**Background**

A maker of wafer inspection machines needs an exchangeable vacuum chuck for 300 mm wafers. It sits on the machine's moving stage and holds each wafer flat under the optics. Wafers are 0.775 mm thick, some thinned to 0.1 mm. The work is in a cleanroom at 18 to 28 °C.

**Goals**

- Flat, and parallel to the stage seat, within 6 µm over the whole temperature range.
- No local dip in a thinned wafer over 0.1 µm.
- Support to within 1 mm of the wafer's edge, except at the lifting fingers; nothing beyond the edge.
- At least 2 kN of hold-down at 40 kPa of vacuum; the supply gives 40 to 80 kPa.
- Hold at 2 g of sideways acceleration.
- Drain charge from wafer to stage through less than 1 GΩ.

**Constraints**

- 60 a year, at a factory cost under €6,000 each.
- At most 45 mm high and 3 kg.
- Stage, with angles from its key, anticlockwise on the chuck's stage side:
  - flat seat and central vacuum spigot, 24 f7, 5 to 7 mm long
  - key: slot 6.5 wide, 9.3 high, 5 deep, in a rim of radius 114
  - 6 mm guide pins at radius 109.5, and 3 mm holes at radius 103, all at 60°, 180° and 300°
  - clamp fingers at the same angles, needing pockets 16 wide from radius 99 outward, pulling on a face 12 mm from the seat
  - four spring pins at 4 mm pitch, 3.3 V, near radius 90 at 10°, which read the chuck's type and number; their contacts lie about 7 mm from the seat
- The handler's four fingers, 32 mm wide, reach 4 mm under the wafer's edge at 31°, 106°, 211° and 316°.

## Design

**What the wafer asks for**

Acceleration is the easy load. A full-thickness wafer weighs 0.13 kg, so 2 g is 2.5 N, against a required hold-down of 2 kN. The hold-down is there to pull warped wafers flat. At 40 kPa it needs 0.05 m² under vacuum, about 70% of the wafer.

A few grooves in a solid face cannot give that area. A field of pins can, but a 0.1 mm wafer sags between them. At 80 kPa, 0.0058·p·a⁴/D stays under 0.1 µm only up to a pitch of about 1.3 mm, which means some 40,000 pins. At 60 chucks a year and €6,000 each, that is too much cutting.

I choose a porous face with pores of 5 to 15 µm. The wafer has nothing to dip into, and vacuum acts on about 0.067 m². That gives 2.7 kN at 40 kPa and 5.3 kN at 80 kPa.

**Carbon inside carbon**

Porous alumina is the obvious face, but it insulates, and the charge has to drain. Open-pore carbon conducts and laps well.

The porous plate needs an airtight cup. Aluminium is cheap, but grows up to 19 ppm/K more than carbon. Over 5 K, a two-layer disc of that pair bows by 0.66 × 19 ppm/K × 5 K / 15.5 mm × 150²/2, about 45 µm. The cup is therefore dense carbon, resin-impregnated right through. The two grades are bought matched within 0.5 ppm/K. The same sum, with a factor of 1.3 for equal stiffness, then gives 2.4 µm.

The pad is 300 mm across and 15.5 mm thick. The 5 mm porous plate sits in a cup with 0.1 mm of conductive epoxy under and round it. A dense rim 2.9 mm wide closes its side pores. Behind it run eight ring grooves, 3.2 wide and 1.2 deep at 18 mm pitch, joined by a cross of channels. The lands between them are 14.8 mm wide, and even at the rim no point of the plate's back is more than about 8.4 mm from a groove.

Four notches, 6 mm deep and about 41 mm wide, leave the lifting fingers 2 mm behind and about 4 mm at each side. Cup and plate follow the notches, so the rim stays closed there too.

**Threads that carbon cannot hold**

Carbon is brittle, so I put no threads in it. Six steel plates, 6 mm thick, are bonded into the pad's back: two with G1/8 ports, four with M4 threads for the ring. They are ferritic stainless 430, at about 10.5 ppm/K. Stainless 304, at about 17, would pull harder on the carbon as the temperature moves.

The ring bears directly on the M4 inserts, so each screw's pull closes through foot and insert and does not load the carbon.

**A ring that may grow without bending the pad**

The ring carries the stage's seat, bore, key slot and pockets. In aluminium 6061-T6 it weighs about 0.6 kg. Steel would match the carbon better but adds over 1 kg and breaks the 3 kg limit.

Aluminium moves 19 ppm/K × 103 mm, or 2 µm/K, against the pad at the screw circle: 10 µm at 5 K from the lapping temperature of 23 °C. A plain screwed flange could push until it slips. An M4 at 1 N m pulls about 1,250 N, so that is some 190 N at each screw with a friction of 0.15.

Instead, each screw's foot hangs on a tangential blade milled from the flange, 1.2 thick, 4.5 high and 35 long. The foot takes 9 mm of that length, leaving two arms of 13 mm.

- Radial force at 10 µm: 2 × 12EI/L³ × 0.01, about 5 N, and still under 10 N with the rounded roots of the arms. The foot does not slip.
- Stress: 3 × 69,000 × 1.2 × 0.01 / 13², about 15 MPa, far below yield.

Sideways, the pad's 2 kg at 2 g is 40 N. The four screws grip with about 750 N. Feet with 0.7 mm lands keep the rest of the ring clear of the pad. Two 3 mm dowels in neighbouring feet make the pad fit one way only.

**Vacuum from the middle to the edge**

The supply arrives at the hub. The shortest path is a face seal between hub and pad. But an 8 mm seal squeezed at 1 N/mm pushes the pad's middle with 25 N. With carbon at 12 GPa, that lifts it between the feet by nearly 4 µm, and the push changes as the rubber sets.

I take the air round the outside, through two soft 4 × 2.5 mm tubes from the hub to ports at radius 128. Swivel elbows keep the tubes low. They stand 20 mm high beside a 23.5 mm ring, so the fittings add nothing to the height.

The hub bore is 24.2 mm, with an O-ring 24 × 1.5 in a 26.3 mm groove. Its squeeze is about 22% as machined and 24% once anodised. Below it, a 5 mm wide gallery stays open even under a 7 mm spigot. The ports leave the gallery tilted 4° toward the pad, in line with windows in the wall. Drill, tap and tube all use that line.

**Making sixty a year**

This volume pays for no moulds or dies, so the carbon, steel and aluminium pieces are all cut from stock.

- Both carbons are milled dry, with round inside corners. The porous slice carries extra stock on its wafer side, ground off after bonding.
- The steel plates are milled from bar. The dowel holes are reamed after bonding.
- The ring is turned, with seat and bore in one chucking, then milled from both sides. The slanted ports need five axes. It is hard anodised and its seats are lapped. The pad lands and clamp roofs stay bare for earthing.
- The identification board is FR4 with gold contacts, on a shelf 8.5 mm below the seat.

Elbows, barbs, tubes, screws, washers, dowels and O-ring are bought.

**Assembly, with the wafer face last**

1. Bond the porous plate, inserts and port plates into the pad. Test for leaks, ream, grind, lap the back and wash.
2. Fit the elbows, aim them inward and push in the tubes.
3. Press the dowels into the ring with each foot supported; fit barbs and O-ring.
4. Lower the ring, whose windows are open toward the pad and pass over the elbow sockets. Tighten the four screws, then push the tubes onto the barbs.
5. Lap the wafer face at 23 °C, parallel to the stage seat. This removes whatever bow the screwing has caused.
6. Wash, dry and fit the board.

**Check against the brief**

- Flat and parallel within 6 µm: to be tested. My estimate is 4.4 to 4.8 µm at the ends of the temperature range, so the margin is thin.
- Dip under 0.1 µm: met for sag by calculation; the widest gap under vacuum is the 0.1 mm glue line, and over a 6 mm notch a 0.1 mm wafer droops by about 0.03 µm. Not shown for heat: the steel plates grow up to 6 ppm/K more than the carbon, and how far that bends the face above them at 18 and 28 °C has to be worked out. If it is too much, the plates must be smaller or thinner.
- Edge support: met, to 0.3 mm from the edge. Nothing beyond the edge: missed by 0.1 mm with the smallest SEMI M1 wafer, 299.8 mm; the pad's diameter must come down below that, less twice the handler's placing error.
- Hold-down: met, 2.7 kN at 40 kPa against 2 kN.
- 2 g: met for grip at wafer and screws; blade stress, estimated at 14 MPa on top of the 15 MPa from temperature, to be tested.
- Under 1 GΩ: to be tested.
- Height: met, 39 mm of 45. Mass: met, 2.65 kg of 3.
- Fingers: met, with the gaps given above. Stage: key slot, pin holes and bore agree in size, but the clamp pockets' 5 mm inner corners leave the full 16 mm only from radius 104, not 99; the corners must be milled tighter and the pockets start that much further in, with the blades beside two of them shortened to keep their roots. Contacts: met in place, 6.9 mm from the seat; reading the type and number is to be tested, once the board has a circuit to hold them, which isn't in the model yet.
- Cleanroom: particles from the open-pore carbon are to be counted after washing, against a limit to be asked of the buyer.
- Sixty a year: met; no piece made for this chuck needs a mould or die.
- Cost: not costed. Carbon instead of a pin field, bought fittings and no tooling serve it, but the matched carbons, milling and lapping must be priced against the €6,000 before release.

I accept three weak spots. The carbons must be bought as a matched pair. An elbow can be changed only with the ring off, after which flatness is measured again and the face lapped if needed. And the slanted ports need long tools through the windows.

design.py (build123d, millimetres) builds the pieces and their assembly, and ends with product, the parts list, where each made piece names the folder of its shop programs. Its other words: bodies: what moves as one, the first standing still; joins: how the copies of a body hold; order: each copy with the way it comes from, and how far; stands: false if it is held, hung or bolted down; mounted: what a wall, door or bench holds; part_of: the larger machine; yearly: how many are made in a year; spec: the ratings, loads, sizes and flows of such a product; harnesses: wires and cables with their ends, holds and runs, cut to length.

FILE: design.py
"""300 mm vacuum wafer chuck with a porous carbon pad, lying on its wafer face."""
from build123d import *

# Carbon pad; its face is the wafer chuck for a SEMI M1 wafer of 300 x 0.775
PAD_D, PAD_T = 300, 15.5
EDGE_BREAK, LEAD_IN = 0.3, 0.5
PORT_ANGLE, PORT_R = 301, 128  # two opposite vacuum ports
NOTCH_DEPTH, NOTCH_END_R, NOTCH_ARC, NOTCH_CORNER = 6, 5, 12, 1  # room for the lifting fingers
NOTCH_ANGLES = [PORT_ANGLE + a for a in (-75, 0, 75, 180)]
RIM, POROUS_T, POROUS_CORNER = 3, 5, 5  # a dense rim closes the porous plate's side pores
GLUE_GAP = 0.1  # conductive epoxy under and round each plate, which also earths the carbon
GROOVE_W, GROOVE_DEPTH = 3.2, 1.2  # vacuum grooves behind the porous plate
GROOVE_RADII = [11 + 18 * k for k in range(8)]
FEED_D = 5  # from each port down to the grooves
DENSE_GRADE = "seal-grade carbon, resin-impregnated right through, permeability under 1e-18 m2, expansion 4.5 to 8 ppm/K"
POROUS_GRADE = "open-pore carbon, 35% pores of 5 to 15 microns, permeability 1e-13 m2 or more, expansion 0 to 0.5 ppm/K over the pad body's"

# Ferritic stainless plates, which grow little more than carbon; bonded into the pad's back and lapped with it to one plane
PLATE_T, PLATE_CORNER = 6, 2.5  # thickness
PORT_PLATE, INSERT = (23, 27), (20, 16)  # radial length, width
PORT_WELL, INSERT_WELL, WELL_DEPTH = 13, 8, 0.8  # under each thread, for surplus epoxy
PORT_THREAD, PORT_PITCH = 9.73, 0.907  # G1/8, ISO 228
SCREW_ANGLE, SCREW_R, SCREWS = 255, 103, 4
SCREW_D, SCREW_L, SCREW_CLEAR, WASHER_T = 4, 12, 4.5, 0.8  # M4, tightened to 1 N m
LOCK_D, LOCK_BORE, LOCK_T, LOCK_SPLIT = 7.6, 4.1, 0.9, 0.3  # spring lock washer DIN 127 B M4, pressed flat
DOWEL_R, DOWEL_D, DOWEL_L, DOWELS = 97, 3, 8, 2  # in neighbouring feet, so the pad fits one way only
DOWEL_OUT, DOWEL_SLIP, DOWEL_DEPTH = 3, 3.02, 4  # pressed in the ring, a slip fit in the insert

# Mounting ring; heights count from the pad's back
RING_D, RING_H, WALL = 228, 23.5, 7.5
LAND_H, LAND_R, LAND_D = 0.7, 101, 15  # the ring touches only the four inserts
FLANGE_R, FLANGE_H = 94, 5.2  # takes the pad screws
# Each screw's foot hangs on a blade that gives radially, so the aluminium grows without bowing the carbon
BLADE_R, BLADE_T, BLADE_L, FOOT_W = 95, 1.2, 35, 9
SLOT_W, SLOT_H = 4, FLANGE_H + 0.5  # the slots that free foot and blade
SCALLOP_D = 10  # room in the wall for a screw's washer
SPOKE_ANGLE, SPOKES, SPOKE_W = 210, 3, 9.5
RELIEF_R, RELIEF = 84, 1.3  # only rim and hub lip sit on the stage
BAY_CORNER, INNER_CORNER = 16, 5
HUB_D, BORE_D = 32, 24.2  # with play to lift off tilted; the stage's vacuum spigot, 24 f7 and 5 to 7 long
BORE_DEPTH = 14  # blind
SEAL_CORD, SEAL_GROOVE_D, SEAL_GROOVE_W, SEAL_Z = 1.5, 26.3, 2, 21  # O-ring 24 x 1.5
GALLERY_W, GALLERY_Z = 5, 16.5  # a groove as deep as the seal's, so the spigot cannot cover the ports
BOSS_R, BOSS_W, BOSS_SHIFT = 21.5, 16, 1.5  # flats for the barbs; each runs into a spoke
BARB_Z, BARB_THREAD, BARB_CORE, BARB_TAP = 16, 5, 4.2, 5.5  # M5 x 0.8 ports
BARB_TILT, SPOT_D, SPOT_DEPTH = 4, 8.5, 0.4  # each port aims at its window, through which it is drilled and tapped
WINDOW_R, WINDOW_W, WINDOW_H = 80, 13, 17  # for the elbows' sockets
KEY_ANGLE, KEY_W, KEY_DEPTH, KEY_H = 270, 6.5, 5, 9.3  # slot that sets the chuck's angle
GUIDE_R, GUIDE_D, PIN_R, PIN_D = 109.5, 6.6, 103, 3  # holes at the spoke ends; the stage's guide pins, 6 across
POCKET_R, POCKET_W, POCKET_H = 99, 16, 11.5  # the stage's clamp fingers pull on their roofs
INDEX_R, INDEX_D, INDEX_DEPTH = 72, 4, 8  # hole in one spoke

# Identification board, which the chuck is sold with; four spring pins of the stage read it
BOARD_ANGLE, BOARD_R = 280, 94
BOARD_L, BOARD_W, BOARD_T, BOARD_CORNER = 36, 18, 1.6, 1
BOARD_PITCH, BOARD_HOLE = 29, 2.7
BOARD_SCREW_D, BOARD_SCREW_L, BOARD_CORE, BOARD_TAP, BOARD_DRILL = 2.5, 6, 2.05, 6, 8  # M2.5
WAVE_T = 0.5  # wave washer DIN 137 M2.5, pressed flat
CONTACT_D, CONTACT_PITCH, CONTACT_Y = 2.5, 4, 6  # gold pads
SHELF_R, SHELF_W, SHELF_H = 84, 40, 15

# Bought fittings for a 4 x 2.5 tube
TUBE_D, TUBE_BORE, TUBE_FREE = 4, 2.5, 99.5  # from the barb's shoulder to the stop inside the elbow, with slack that sags into the bay
GASKET_D, GASKET_T, GASKET_CORE_D, GASKET_CORE_T = 11.4, 0.9, 12, 0.4  # as tightened; the steel core stands out of the rubber
STEM_THREAD_L, STEM_D, STEM_BORE = 5, 7.8, 4
FOOT_D, FOOT_TOP, STEM_HEX, STEM_TOP = 12.6, 3, 8, 20
ELBOW_D, ELBOW_TOP = 13.4, 15.3
SOCKET_Z, SOCKET_D, NECK_D, NECK_L, SOCKET_L = 9.4, 11.6, 10.6, 8.5, 15
COLLAR_D, COLLAR_T, COLLAR_END, SLEEVE_D, SLEEVE_L, TUBE_STOP = 8, 1.2, 17.2, 6, 5, 5
BEAD_D, BEAD_L, RELEASE = 6.8, 1, 1  # a bead keeps the collar in, with its release stroke
BARB_HEX, BARB_HEX_H, BARB_COLLAR, BARB_GASKET_T = 7, 3, 0.8, 0.5
BARB_THREAD_L, BARB_L, BARB_D, BARB_BORE = 4, 5, 3.2, 1.8

UP = (Align.CENTER, Align.CENTER, Align.MIN)
DOWN = (Align.CENTER, Align.CENTER, Align.MAX)
OUTWARD = (Align.MIN, Align.CENTER)
ALONG_X = (0, 90, 0)
PORT_ANGLES = (PORT_ANGLE, PORT_ANGLE - 180)
CHANNEL_ANGLES = (PORT_ANGLE, PORT_ANGLE - 90)
SCREW_ANGLES = [SCREW_ANGLE + 360 / SCREWS * k for k in range(SCREWS)]
SPOKE_ANGLES = [SPOKE_ANGLE + 360 / SPOKES * k for k in range(SPOKES)]
PORTS = PolarLocations(PORT_R, 2, PORT_ANGLE).locations
SCREW_PLACES = PolarLocations(SCREW_R, SCREWS, SCREW_ANGLE).locations
DOWEL_PLACES = PolarLocations(DOWEL_R, SCREWS, SCREW_ANGLE).locations[:DOWELS]
CUP_DEPTH, PLATE_DEPTH = POROUS_T + GLUE_GAP, PLATE_T + GLUE_GAP
BARB_SEATS = [Rot(Z=a) * Pos(BOSS_R - SPOT_DEPTH, 0, BARB_Z) * Rot(Y=90 + BARB_TILT) for a in PORT_ANGLES]
BOARD_SEAT = Rot(Z=BOARD_ANGLE) * Pos(BOARD_R, 0, SHELF_H) * Rot(Z=90)
BOARD_HOLES = GridLocations(BOARD_PITCH, 0, 2, 1).locations


def corners(sketch, radius):
    """The corners that lie on a circle of this radius, without its seam on the x axis."""
    return [v for v in sketch.vertices() if abs(Vector(v).length - radius) < 0.01 and abs(v.Y) > 1]


def pad_outline(inset=0, corner=NOTCH_CORNER):
    """The notched disc, or its parallel so far inside."""
    floor, end = PAD_D / 2 - NOTCH_DEPTH - inset, NOTCH_END_R + inset
    with BuildSketch() as outline:
        Circle(PAD_D / 2 - inset)
        for angle in NOTCH_ANGLES:
            a, b = angle - NOTCH_ARC / 2, angle + NOTCH_ARC / 2
            with BuildLine():
                CenterArc((0, 0), floor, a, NOTCH_ARC)
                CenterArc(polar(floor + end, b), end, b, 180)
                CenterArc((0, 0), floor + 2 * end, a, NOTCH_ARC)
                CenterArc(polar(floor + end, a), end, a + 180, 180)
            make_face(mode=Mode.SUBTRACT)
        fillet(corners(outline, PAD_D / 2 - inset), corner)
    return outline.sketch


def cup_outline():
    return pad_outline(RIM - GLUE_GAP, POROUS_CORNER + GLUE_GAP)


def plate_outline(size, gap=0):
    with BuildSketch() as outline:
        RectangleRounded(size[0] + 2 * gap, size[1] + 2 * gap, PLATE_CORNER + gap)
    return outline.sketch


def bays(radius, shelf):
    """The three openings between hub, spokes and a wall of this radius."""
    with BuildSketch() as sharp:
        Circle(radius)
        with PolarLocations(0, SPOKES, SPOKE_ANGLE):
            Rectangle(RING_D, SPOKE_W, align=OUTWARD, mode=Mode.SUBTRACT)
        fillet(corners(sharp, radius), BAY_CORNER)
        Circle(HUB_D / 2, mode=Mode.SUBTRACT)
        with Locations(Rot(Z=PORT_ANGLE) * Pos(0, BOSS_SHIFT)):
            Rectangle(2 * BOSS_R, BOSS_W, mode=Mode.SUBTRACT)
        if shelf:
            with PolarLocations(SHELF_R, 1, BOARD_ANGLE):
                Rectangle(RING_D, SHELF_W, align=OUTWARD, mode=Mode.SUBTRACT)
    return [Face(bay.outer_wire().offset_2d(-INNER_CORNER).offset_2d(INNER_CORNER)) for bay in sharp.faces()]


def blade_slots():
    """The slot inside one blade, and the one outside it that runs round the foot; drawn on the x axis."""
    outside = BLADE_R + BLADE_T / 2
    with BuildSketch() as slots:
        with Locations((BLADE_R, 0)):
            with GridLocations(BLADE_T + SLOT_W, 0, 2, 1):
                SlotOverall(BLADE_L, SLOT_W, rotation=90)
        for half, mode in ((FOOT_W / 2 + SLOT_W, Mode.ADD), (FOOT_W / 2, Mode.SUBTRACT)):
            with BuildLine():
                Polyline((SCREW_R, half), (outside, half), (outside, -half), (SCREW_R, -half))
                CenterArc((SCREW_R, 0), half, -90, 180)
            make_face(mode=mode)
        fillet(slots.vertices().sort_by_distance((outside, 0, 0))[:2], SLOT_W / 2)
    return slots.sketch


def make_pad_body():
    with BuildPart() as pad:
        extrude(pad_outline(), PAD_T)
        chamfer(pad.edges().group_by(Axis.Z)[0] + pad.edges().group_by(Axis.Z)[-1], EDGE_BREAK)
        extrude(cup_outline(), CUP_DEPTH, mode=Mode.SUBTRACT)
        with BuildSketch(Plane.XY.offset(CUP_DEPTH)):  # rings, joined by a cross of channels
            for r in reversed(GROOVE_RADII):
                Circle(r + GROOVE_W / 2)
                Circle(r - GROOVE_W / 2, mode=Mode.SUBTRACT)
            for angle in CHANNEL_ANGLES:
                Rectangle(2 * GROOVE_RADII[-1], GROOVE_W, rotation=angle)
        extrude(amount=GROOVE_DEPTH, mode=Mode.SUBTRACT)
        for size, well, places in ((PORT_PLATE, PORT_WELL, PORTS), (INSERT, INSERT_WELL, SCREW_PLACES)):
            with BuildSketch(Plane.XY.offset(PAD_T)):
                add([place * plate_outline(size, GLUE_GAP) for place in places])
            extrude(amount=-PLATE_DEPTH, mode=Mode.SUBTRACT)
            with Locations([Pos(Z=PAD_T - PLATE_DEPTH) * place for place in places]):
                Hole(well / 2, WELL_DEPTH)
        with Locations(PORTS):
            Hole(FEED_D / 2)
    return pad.part


def make_porous_plate():
    with BuildPart() as plate:
        extrude(pad_outline(RIM, POROUS_CORNER), POROUS_T)
        chamfer(plate.edges().group_by(Axis.Z)[-1], LEAD_IN)
    return plate.part


def tapped_plate(size, thread):
    with BuildPart() as plate:
        extrude(plate_outline(size), -PLATE_T)
        chamfer(plate.edges().group_by(Axis.Z)[-1], EDGE_BREAK)
        Hole(thread / 2)
    return plate.part


def make_port_plate():
    return tapped_plate(PORT_PLATE, PORT_THREAD)


def make_screw_insert():
    return tapped_plate(INSERT, SCREW_D)


def make_dowel_insert():
    with BuildPart() as insert:
        add(make_screw_insert())
        with Locations((DOWEL_R - SCREW_R, 0)):
            CounterSinkHole(DOWEL_SLIP / 2, DOWEL_SLIP / 2 + EDGE_BREAK, DOWEL_DEPTH, 90)
    return insert.part


def make_mounting_ring():
    outer = RING_D / 2
    with BuildPart() as ring:
        with BuildSketch(Plane.XY.offset(LAND_H)):
            Circle(outer)
        extrude(amount=RING_H - LAND_H)
        chamfer(ring.edges().filter_by(GeomType.CIRCLE), EDGE_BREAK)
        with PolarLocations(LAND_R, SCREWS, SCREW_ANGLE):
            Cylinder(LAND_D / 2, LAND_H, align=UP)
        # bays: down to the board's shelf, down to the flange, and through
        for floor, radius, shelf in ((SHELF_H, outer - WALL, False), (FLANGE_H, outer - WALL, True), (0, FLANGE_R, True)):
            with BuildSketch(Plane.XY.offset(floor)):
                add(bays(radius, shelf))
            extrude(amount=RING_H, mode=Mode.SUBTRACT)
        with BuildSketch(Plane.XY.offset(RING_H)):
            Circle(RELIEF_R)
            Circle(HUB_D / 2, mode=Mode.SUBTRACT)
        extrude(amount=-RELIEF, mode=Mode.SUBTRACT)
        # feet and their blades
        with BuildSketch():
            add([Rot(Z=a) * blade_slots() for a in SCREW_ANGLES])
        extrude(amount=SLOT_H, mode=Mode.SUBTRACT)
        # hub bore, seal groove, gallery and ports
        with Locations((0, 0, RING_H)):
            CounterSinkHole(BORE_D / 2, BORE_D / 2 + LEAD_IN, BORE_DEPTH, 90)
        for z, width in ((SEAL_Z, SEAL_GROOVE_W), (GALLERY_Z, GALLERY_W)):
            with Locations((0, 0, z)):
                Cylinder(SEAL_GROOVE_D / 2, width, mode=Mode.SUBTRACT)
        with Locations(BARB_SEATS):
            Cylinder(SPOT_D / 2, BOSS_R, align=UP, mode=Mode.SUBTRACT)
            Cylinder(BARB_THREAD / 2, BARB_TAP, align=DOWN, mode=Mode.SUBTRACT)
            Cylinder(BARB_CORE / 2, BOSS_R, align=DOWN, mode=Mode.SUBTRACT)
        # windows, clamp pockets and key slot
        with BuildSketch():
            with PolarLocations(WINDOW_R, 2, PORT_ANGLE):
                Rectangle(outer, WINDOW_W, align=OUTWARD)
        extrude(amount=WINDOW_H, mode=Mode.SUBTRACT)
        with BuildSketch():
            with PolarLocations(POCKET_R, SPOKES, SPOKE_ANGLE):
                RectangleRounded(outer, POCKET_W, INNER_CORNER, align=OUTWARD)
        extrude(amount=POCKET_H, mode=Mode.SUBTRACT)
        with BuildSketch(Plane.XY.offset(RING_H)):
            with PolarLocations(outer, 1, KEY_ANGLE):
                SlotOverall(2 * KEY_DEPTH, KEY_W)
        extrude(amount=-KEY_H, mode=Mode.SUBTRACT)
        with BuildSketch(Plane.XY.offset(RING_H)):
            with PolarLocations(outer, 1, KEY_ANGLE):
                SlotOverall(2 * (KEY_DEPTH + LEAD_IN), KEY_W + 2 * LEAD_IN)
        extrude(amount=-2 * LEAD_IN, taper=45, mode=Mode.SUBTRACT)
        # holes
        with Locations([Pos(Z=RING_H) * place for place in SCREW_PLACES]):
            CounterBoreHole(SCREW_CLEAR / 2, SCALLOP_D / 2, RING_H - FLANGE_H)
        with Locations(DOWEL_PLACES):
            Hole(DOWEL_D / 2)
        with Locations((0, 0, RING_H)):
            with PolarLocations(GUIDE_R, SPOKES, SPOKE_ANGLE):
                CounterSinkHole(GUIDE_D / 2, GUIDE_D / 2 + LEAD_IN, counter_sink_angle=90)
            with PolarLocations(PIN_R, SPOKES, SPOKE_ANGLE):
                Hole(PIN_D / 2)
        with Locations(Rot(Z=SPOKE_ANGLE) * Pos(INDEX_R, 0, RING_H - RELIEF)):
            Hole(INDEX_D / 2, INDEX_DEPTH)
        with Locations([BOARD_SEAT * hole for hole in BOARD_HOLES]):
            CounterBoreHole(BOARD_CORE / 2, BOARD_SCREW_D / 2, BOARD_TAP, BOARD_DRILL)
    return ring.part


def make_id_board():
    with BuildPart() as board:
        with BuildSketch():
            RectangleRounded(BOARD_L, BOARD_W, BOARD_CORNER)
        extrude(amount=BOARD_T)
        with Locations(BOARD_HOLES):
            Hole(BOARD_HOLE / 2)
    return board.part


def hexagon(flats, height):
    """A hexagon with its top corners turned off."""
    with BuildPart() as head:
        with BuildSketch():
            RegularPolygon(flats / 2, 6, major_radius=False)
        extrude(amount=height)
        Cone(flats / 2 + 2 * height, flats / 2 - 0.1, height, align=UP, mode=Mode.INTERSECT)
    return head.part


def make_elbow_stem():
    with BuildPart() as stem:
        with Locations((0, 0, GASKET_T)):
            Cylinder(PORT_THREAD / 2, GASKET_T + STEM_THREAD_L, align=DOWN)
            Cylinder(FOOT_D / 2, FOOT_TOP - GASKET_T, align=UP)
            Cylinder(STEM_D / 2, ELBOW_TOP - GASKET_T, align=UP)
        add(Pos(Z=ELBOW_TOP) * hexagon(STEM_HEX, STEM_TOP - ELBOW_TOP))
        with Locations((0, 0, SOCKET_Z + STEM_BORE / 2)):
            Cylinder(STEM_BORE / 2, STEM_TOP, align=DOWN, mode=Mode.SUBTRACT)
        with Locations((0, 0, SOCKET_Z)):  # the cross hole opens into a groove, so air passes at any angle
            Cylinder(TUBE_BORE / 2, FOOT_D, rotation=ALONG_X, mode=Mode.SUBTRACT)
        add(Pos(Z=SOCKET_Z - STEM_BORE / 2) * flat_ring(FOOT_D, STEM_BORE + 2, STEM_BORE), mode=Mode.SUBTRACT)
    return stem.part


def make_elbow_body():
    # The unit's swivel O-rings, grip ring and tube seal are left undrawn
    with BuildPart() as body:
        with Locations((0, 0, FOOT_TOP)):
            Cylinder(ELBOW_D / 2, ELBOW_TOP - FOOT_TOP, align=UP)
        with Locations(Location((NECK_L, 0, SOCKET_Z), ALONG_X)):
            Cylinder(SOCKET_D / 2, SOCKET_L - NECK_L, align=UP)
        fillet(body.edges().filter_by(GeomType.CIRCLE), 0.5)
        with Locations(Location((0, 0, SOCKET_Z), ALONG_X)):
            Cylinder(NECK_D / 2, NECK_L, align=UP)
            Cylinder(TUBE_BORE / 2, SOCKET_L, align=UP, mode=Mode.SUBTRACT)
        with Locations(Location((SOCKET_L, 0, SOCKET_Z), ALONG_X)):
            CounterBoreHole(TUBE_D / 2, SLEEVE_D / 2, SLEEVE_L, SOCKET_L - TUBE_STOP)
        with Locations(Location((SOCKET_L - SLEEVE_L, 0, SOCKET_Z), ALONG_X)):
            Cylinder(BEAD_D / 2, BEAD_L + RELEASE, align=UP, mode=Mode.SUBTRACT)
        Hole(STEM_D / 2)
    return body.part


def make_elbow_collar():
    with BuildPart() as collar:
        with Locations(Location((COLLAR_END, 0, SOCKET_Z), ALONG_X)):
            Cylinder(COLLAR_D / 2, COLLAR_T, align=DOWN)
            Cylinder(SLEEVE_D / 2, SLEEVE_L + COLLAR_T, align=DOWN)
            with Locations((0, 0, -SLEEVE_L - COLLAR_T)):
                Cylinder(BEAD_D / 2, BEAD_L, align=UP)
            Hole(TUBE_D / 2)
    return collar.part


def make_barb_fitting():
    with BuildPart() as barb:
        Cylinder(BARB_HEX / 2 - 0.1, BARB_COLLAR, align=UP)
        add(Location((0, 0, BARB_COLLAR), 30) * hexagon(BARB_HEX, BARB_HEX_H - BARB_COLLAR))
        Cylinder(BARB_THREAD / 2, BARB_THREAD_L, align=DOWN)
        Cylinder(TUBE_BORE / 2, BARB_HEX_H + BARB_L / 2, align=UP)
        with Locations((0, 0, BARB_HEX_H + BARB_L)):
            Cone(BARB_D / 2, TUBE_BORE / 2 - 0.1, BARB_L / 2, align=DOWN)
        Hole(BARB_BORE / 2)
    return barb.part


def flat_ring(outside, bore, thickness):
    with BuildPart() as ring:
        Cylinder(outside / 2, thickness, align=UP)
        Hole(bore / 2)
    return ring.part


def make_elbow_gasket():
    with BuildPart() as gasket:
        add(flat_ring(GASKET_D, PORT_THREAD, GASKET_T))
        add(Pos(Z=(GASKET_T - GASKET_CORE_T) / 2) * flat_ring(GASKET_CORE_D, PORT_THREAD, GASKET_CORE_T))
    return gasket.part


def make_barb_gasket():
    return flat_ring(BARB_HEX, BARB_THREAD, BARB_GASKET_T)


def make_washer():
    return flat_ring(9, 4.3, WASHER_T)


def make_lock_washer():
    with BuildPart() as washer:
        add(flat_ring(LOCK_D, LOCK_BORE, LOCK_T))
        with Locations(Location((LOCK_D / 2, 0, LOCK_T / 2), (30, 0, 0))):
            Box(LOCK_D / 2, LOCK_SPLIT, 4 * LOCK_T, mode=Mode.SUBTRACT)
    return washer.part


def make_dowel():
    with BuildPart() as dowel:
        Cylinder(DOWEL_D / 2, DOWEL_L, align=UP)
        chamfer(dowel.edges().filter_by(GeomType.CIRCLE), EDGE_BREAK)
    return dowel.part


def make_wave_washer():
    return flat_ring(6, 2.7, WAVE_T)


def make_hub_seal():
    # As seated in its groove; the stage's spigot squeezes it by 24%
    with BuildPart() as seal:
        Torus((SEAL_GROOVE_D - SEAL_CORD) / 2, SEAL_CORD / 2)
    return seal.part


def cap_screw(d, length, head, key):
    with BuildPart() as screw:
        Cylinder(head / 2, d, align=UP)
        Cylinder(d / 2, length, align=DOWN)
        with BuildSketch(Plane.XY.offset(d)):
            RegularPolygon(key / 2, 6, major_radius=False)
        extrude(amount=-d / 2, mode=Mode.SUBTRACT)
    return screw.part


def make_pad_screw():
    return cap_screw(SCREW_D, SCREW_L, head=7, key=3)


def make_board_screw():
    return cap_screw(BOARD_SCREW_D, BOARD_SCREW_L, head=4.5, key=2)


BACK = Pos(Z=PAD_T)
ELBOWS = [BACK * port * Rot(Z=180) for port in PORTS]
BARBS = [BACK * seat * Pos(Z=BARB_GASKET_T) for seat in BARB_SEATS]

if __name__ == "__main__":
    port_plate, insert, washer, pad_screw = make_port_plate(), make_screw_insert(), make_washer(), make_pad_screw()
    stem, body, collar, gasket = make_elbow_stem(), make_elbow_body(), make_elbow_collar(), make_elbow_gasket()
    barb, barb_gasket, board_screw = make_barb_fitting(), make_barb_gasket(), make_board_screw()
    lock_washer, wave_washer, dowel_insert, dowel = make_lock_washer(), make_wave_washer(), make_dowel_insert(), make_dowel()
    assembly = Compound(children=[
        Location() * make_pad_body(),  # Pad body-1
        Location() * make_porous_plate(),  # Porous plate-1
        *[place * port_plate for place in ELBOWS],  # Port plate
        *[BACK * place * dowel_insert for place in SCREW_PLACES[:DOWELS]],  # Dowel insert
        *[BACK * place * insert for place in SCREW_PLACES[DOWELS:]],  # Screw insert
        BACK * make_mounting_ring(),  # Mounting ring-1
        *[BACK * place * Pos(Z=-DOWEL_OUT) * dowel for place in DOWEL_PLACES],  # Dowel
        *[BACK * place * Pos(Z=FLANGE_H) * washer for place in SCREW_PLACES],  # Washer
        *[BACK * place * Pos(Z=FLANGE_H + WASHER_T) * lock_washer for place in SCREW_PLACES],  # Lock washer
        *[BACK * place * Pos(Z=FLANGE_H + WASHER_T + LOCK_T) * pad_screw for place in SCREW_PLACES],  # Pad screw
        *[place * gasket for place in ELBOWS],  # Elbow gasket
        *[place * Rot(Z=90) * stem for place in ELBOWS],  # Elbow stem
        *[place * body for place in ELBOWS],  # Elbow body
        *[place * collar for place in ELBOWS],  # Elbow collar
        *[BACK * seat * barb_gasket for seat in BARB_SEATS],  # Barb gasket
        *[place * barb for place in BARBS],  # Barb fitting
        BACK * Pos(Z=SEAL_Z) * make_hub_seal(),  # Hub seal-1
        BACK * BOARD_SEAT * make_id_board(),  # ID board-1
        *[BACK * BOARD_SEAT * hole * Pos(Z=BOARD_T) * wave_washer for hole in BOARD_HOLES],  # Wave washer
        *[BACK * BOARD_SEAT * hole * Pos(Z=BOARD_T + WAVE_T) * board_screw for hole in BOARD_HOLES],  # Board screw
    ])


def copies(name, count):
    return [f"{name}-{k + 1}" for k in range(count)]


def xyz(vector):
    return [round(c, 3) for c in vector]


def tube_end(copy, mouth):
    return {"on": copy, "by": "fitting", "at": xyz(mouth.position), "out": xyz(mouth.z_axis.direction)}


def tube(n):
    """The vacuum line from barb n on the hub to elbow n; it goes into the elbow before the ring comes down."""
    return {"name": f"Vacuum tube {n}", "after": f"Elbow collar-{n}",
            "ends": {"hub": {**tube_end(f"Barb fitting-{n}", BARBS[n - 1] * Pos(Z=BARB_HEX_H)), "after": "Pad screw-1"},
                     "pad": tube_end(f"Elbow body-{n}", ELBOWS[n - 1] * Location((TUBE_STOP, 0, SOCKET_Z), ALONG_X))},
            "runs": [["hub", TUBE_FREE, "pad"]],
            "cables": [{"kind": "grey PU hose 4x2.5", "d": TUBE_D, "finish": "grey plastic", "from": "hub", "to": "pad"}]}


ELBOW = "push-in banjo elbow G1/8, 4 mm tube, swivelling, with sealing washer, vacuum to -95 kPa"
BARB = "miniature barb fitting M5, 4 x 2.5 tube, with sealing washer"
PLATES = copies("Port plate", 2) + copies("Dowel insert", DOWELS) + copies("Screw insert", SCREWS - DOWELS)
ABOVE = {"from": [0, 0, 1], "travel": 40}
product = {
    "name": "300 mm wafer chuck with porous carbon pad",
    "yearly": 60,
    "part_of": "wafer inspection machine",
    "stands": False, "mounted": ["Mounting ring-1"],  # in use it is turned over, and the stage clamps the ring
    "pieces": {
        "Pad body": {"folder": "pad_body", "material": "graphite", "grade": DENSE_GRADE, "finish": "#55575a graphite"},
        "Porous plate": {"folder": "porous_plate", "material": "graphite", "grade": POROUS_GRADE, "finish": "#3c3d3f graphite"},
        "Port plate": {"folder": "port_plate", "material": "stainless steel 430", "finish": "stainless steel"},
        "Screw insert": {"folder": "screw_insert", "material": "stainless steel 430", "finish": "stainless steel"},
        "Dowel insert": {"folder": "dowel_insert", "material": "stainless steel 430", "finish": "stainless steel"},
        "Mounting ring": {"folder": "mounting_ring", "material": "aluminium 6061-T6", "finish": "#756b55 anodised aluminium"},
        "ID board": {"folder": "id_board", "material": "FR4", "finish": "green plastic"},
        "Pad screw": {"bought": "ISO4762 M4x12", "material": "stainless steel 304", "finish": "stainless steel"},
        "Dowel": {"bought": "ISO2338 3x8", "material": "stainless steel 304", "finish": "stainless steel"},
        "Washer": {"bought": "ISO7089 M4", "material": "stainless steel 304", "finish": "stainless steel"},
        "Lock washer": {"bought": "spring lock washer M4, DIN 127 B, 4.1 x 7.6 x 0.9", "material": "stainless spring steel 301", "finish": "stainless steel", "grams": 0.19},
        "Wave washer": {"bought": "DIN137 M2.5", "material": "stainless spring steel 301", "finish": "stainless steel"},
        "Board screw": {"bought": "ISO4762 M2.5x6", "material": "stainless steel 304", "finish": "stainless steel"},
        "Hub seal": {"bought": "ORING 24x1.5", "material": "rubber FKM", "finish": "black rubber"},
        "Elbow stem": {"bought": ELBOW, "material": "brass", "finish": "brass", "grams": 10,
                       "threads": [{"male": True, "d": PORT_THREAD, "pitch": PORT_PITCH, "from": [0, 0, GASKET_T], "to": [0, 0, -STEM_THREAD_L]}]},
        "Elbow body": {"bought": ELBOW, "material": "pbt", "finish": "white plastic", "grams": 3},
        "Elbow collar": {"bought": ELBOW, "material": "pom", "finish": "light grey plastic", "grams": 0.2},
        "Elbow gasket": {"bought": ELBOW, "material": "rubber NBR", "finish": "black rubber", "grams": 0.1},
        "Barb fitting": {"bought": BARB, "material": "brass", "finish": "nickel", "grams": 1.5,
                         "threads": [{"male": True, "d": BARB_THREAD, "pitch": 0.8, "from": [0, 0, 0], "to": [0, 0, -BARB_THREAD_L]}]},
        "Barb gasket": {"bought": BARB, "material": "rubber NBR", "finish": "black rubber", "grams": 0.1},
    },
    "bodies": {"chuck": ["Pad body-1"]},
    "joins": [*[[copy, "Pad body-1", "glue"] for copy in ["Porous plate-1", *PLATES]],
              *[[copy, "Mounting ring-1", "press"] for copy in copies("Dowel", DOWELS)]],
    "harnesses": [tube(1), tube(2)],
    "order": [
        {"put": ["Porous plate-1"]},
        {"put": ["Pad body-1"], **ABOVE},
        {"put": PLATES, **ABOVE},  # once cured, the pad is reamed for its dowels, ground, lapped on its back and cleaned as one
        *[{"put": [f"Elbow {part}-{n}" for part in ("stem", "gasket", "body", "collar")], **ABOVE} for n in (1, 2)],
        {"group": "ring", "steps": [
            {"put": ["Mounting ring-1"]},
            {"put": copies("Dowel", DOWELS), **ABOVE},  # the foot stands on a drilled block, which spares its blade
            *[{"put": [f"Barb fitting-{n}", f"Barb gasket-{n}"], "from": xyz(at.z_axis.direction), "travel": 15} for n, at in enumerate(BARBS, 1)],
            {"put": ["Hub seal-1"], **ABOVE}]},
        {"put": ["@ring"], **ABOVE},
        {"put": copies("Washer", SCREWS), **ABOVE},
        {"put": copies("Lock washer", SCREWS), **ABOVE},
        {"put": copies("Pad screw", SCREWS), **ABOVE},  # then the wafer face is lapped parallel to the stage seat, and the chuck is cleaned
        {"put": ["ID board-1"], **ABOVE},
        {"put": copies("Wave washer", 2), **ABOVE},
        {"put": copies("Board screw", 2), **ABOVE},
    ],
    "spec": {
        "size": [PAD_D, PAD_D, PAD_T + RING_H], "grams": 2650, "wafer": 300, "mbar": 200, "range_c": [18, 28], "volts": 3.3,
        "vacuum": ["Pad body-1", "Porous plate-1", "Mounting ring-1", "Hub seal-1",
                   *[copy for name in ("Port plate", "Elbow stem", "Elbow body", "Elbow gasket", "Barb fitting", "Barb gasket") for copy in copies(name, 2)]],
        "loads": [{"in": "Pad body-1", "bar": -0.8},
                  {"on": "Pad body-1", "newtons": 40, "way": [1, 0, 0]}],  # the pad's 2 kg at a stage acceleration of 2 g
        "mates": [["Porous plate-1", "wafer chuck 300", [0, 0, 0], [0, 0, -1]],
                  ["Mounting ring-1", "stage seat with spigot 24 f7, 5 to 7 long", [0, 0, PAD_T + RING_H], [0, 0, 1]],
                  ["ID board-1", "stage contacts, four spring pins at 4"]],
        "flows": [{"of": "air", "bar": -0.8, "in": [0, 0, CUP_DEPTH + GROOVE_DEPTH / 2], "out": [0, 0, PAD_T + BARB_Z], "bore": BARB_BORE}],
    },
}
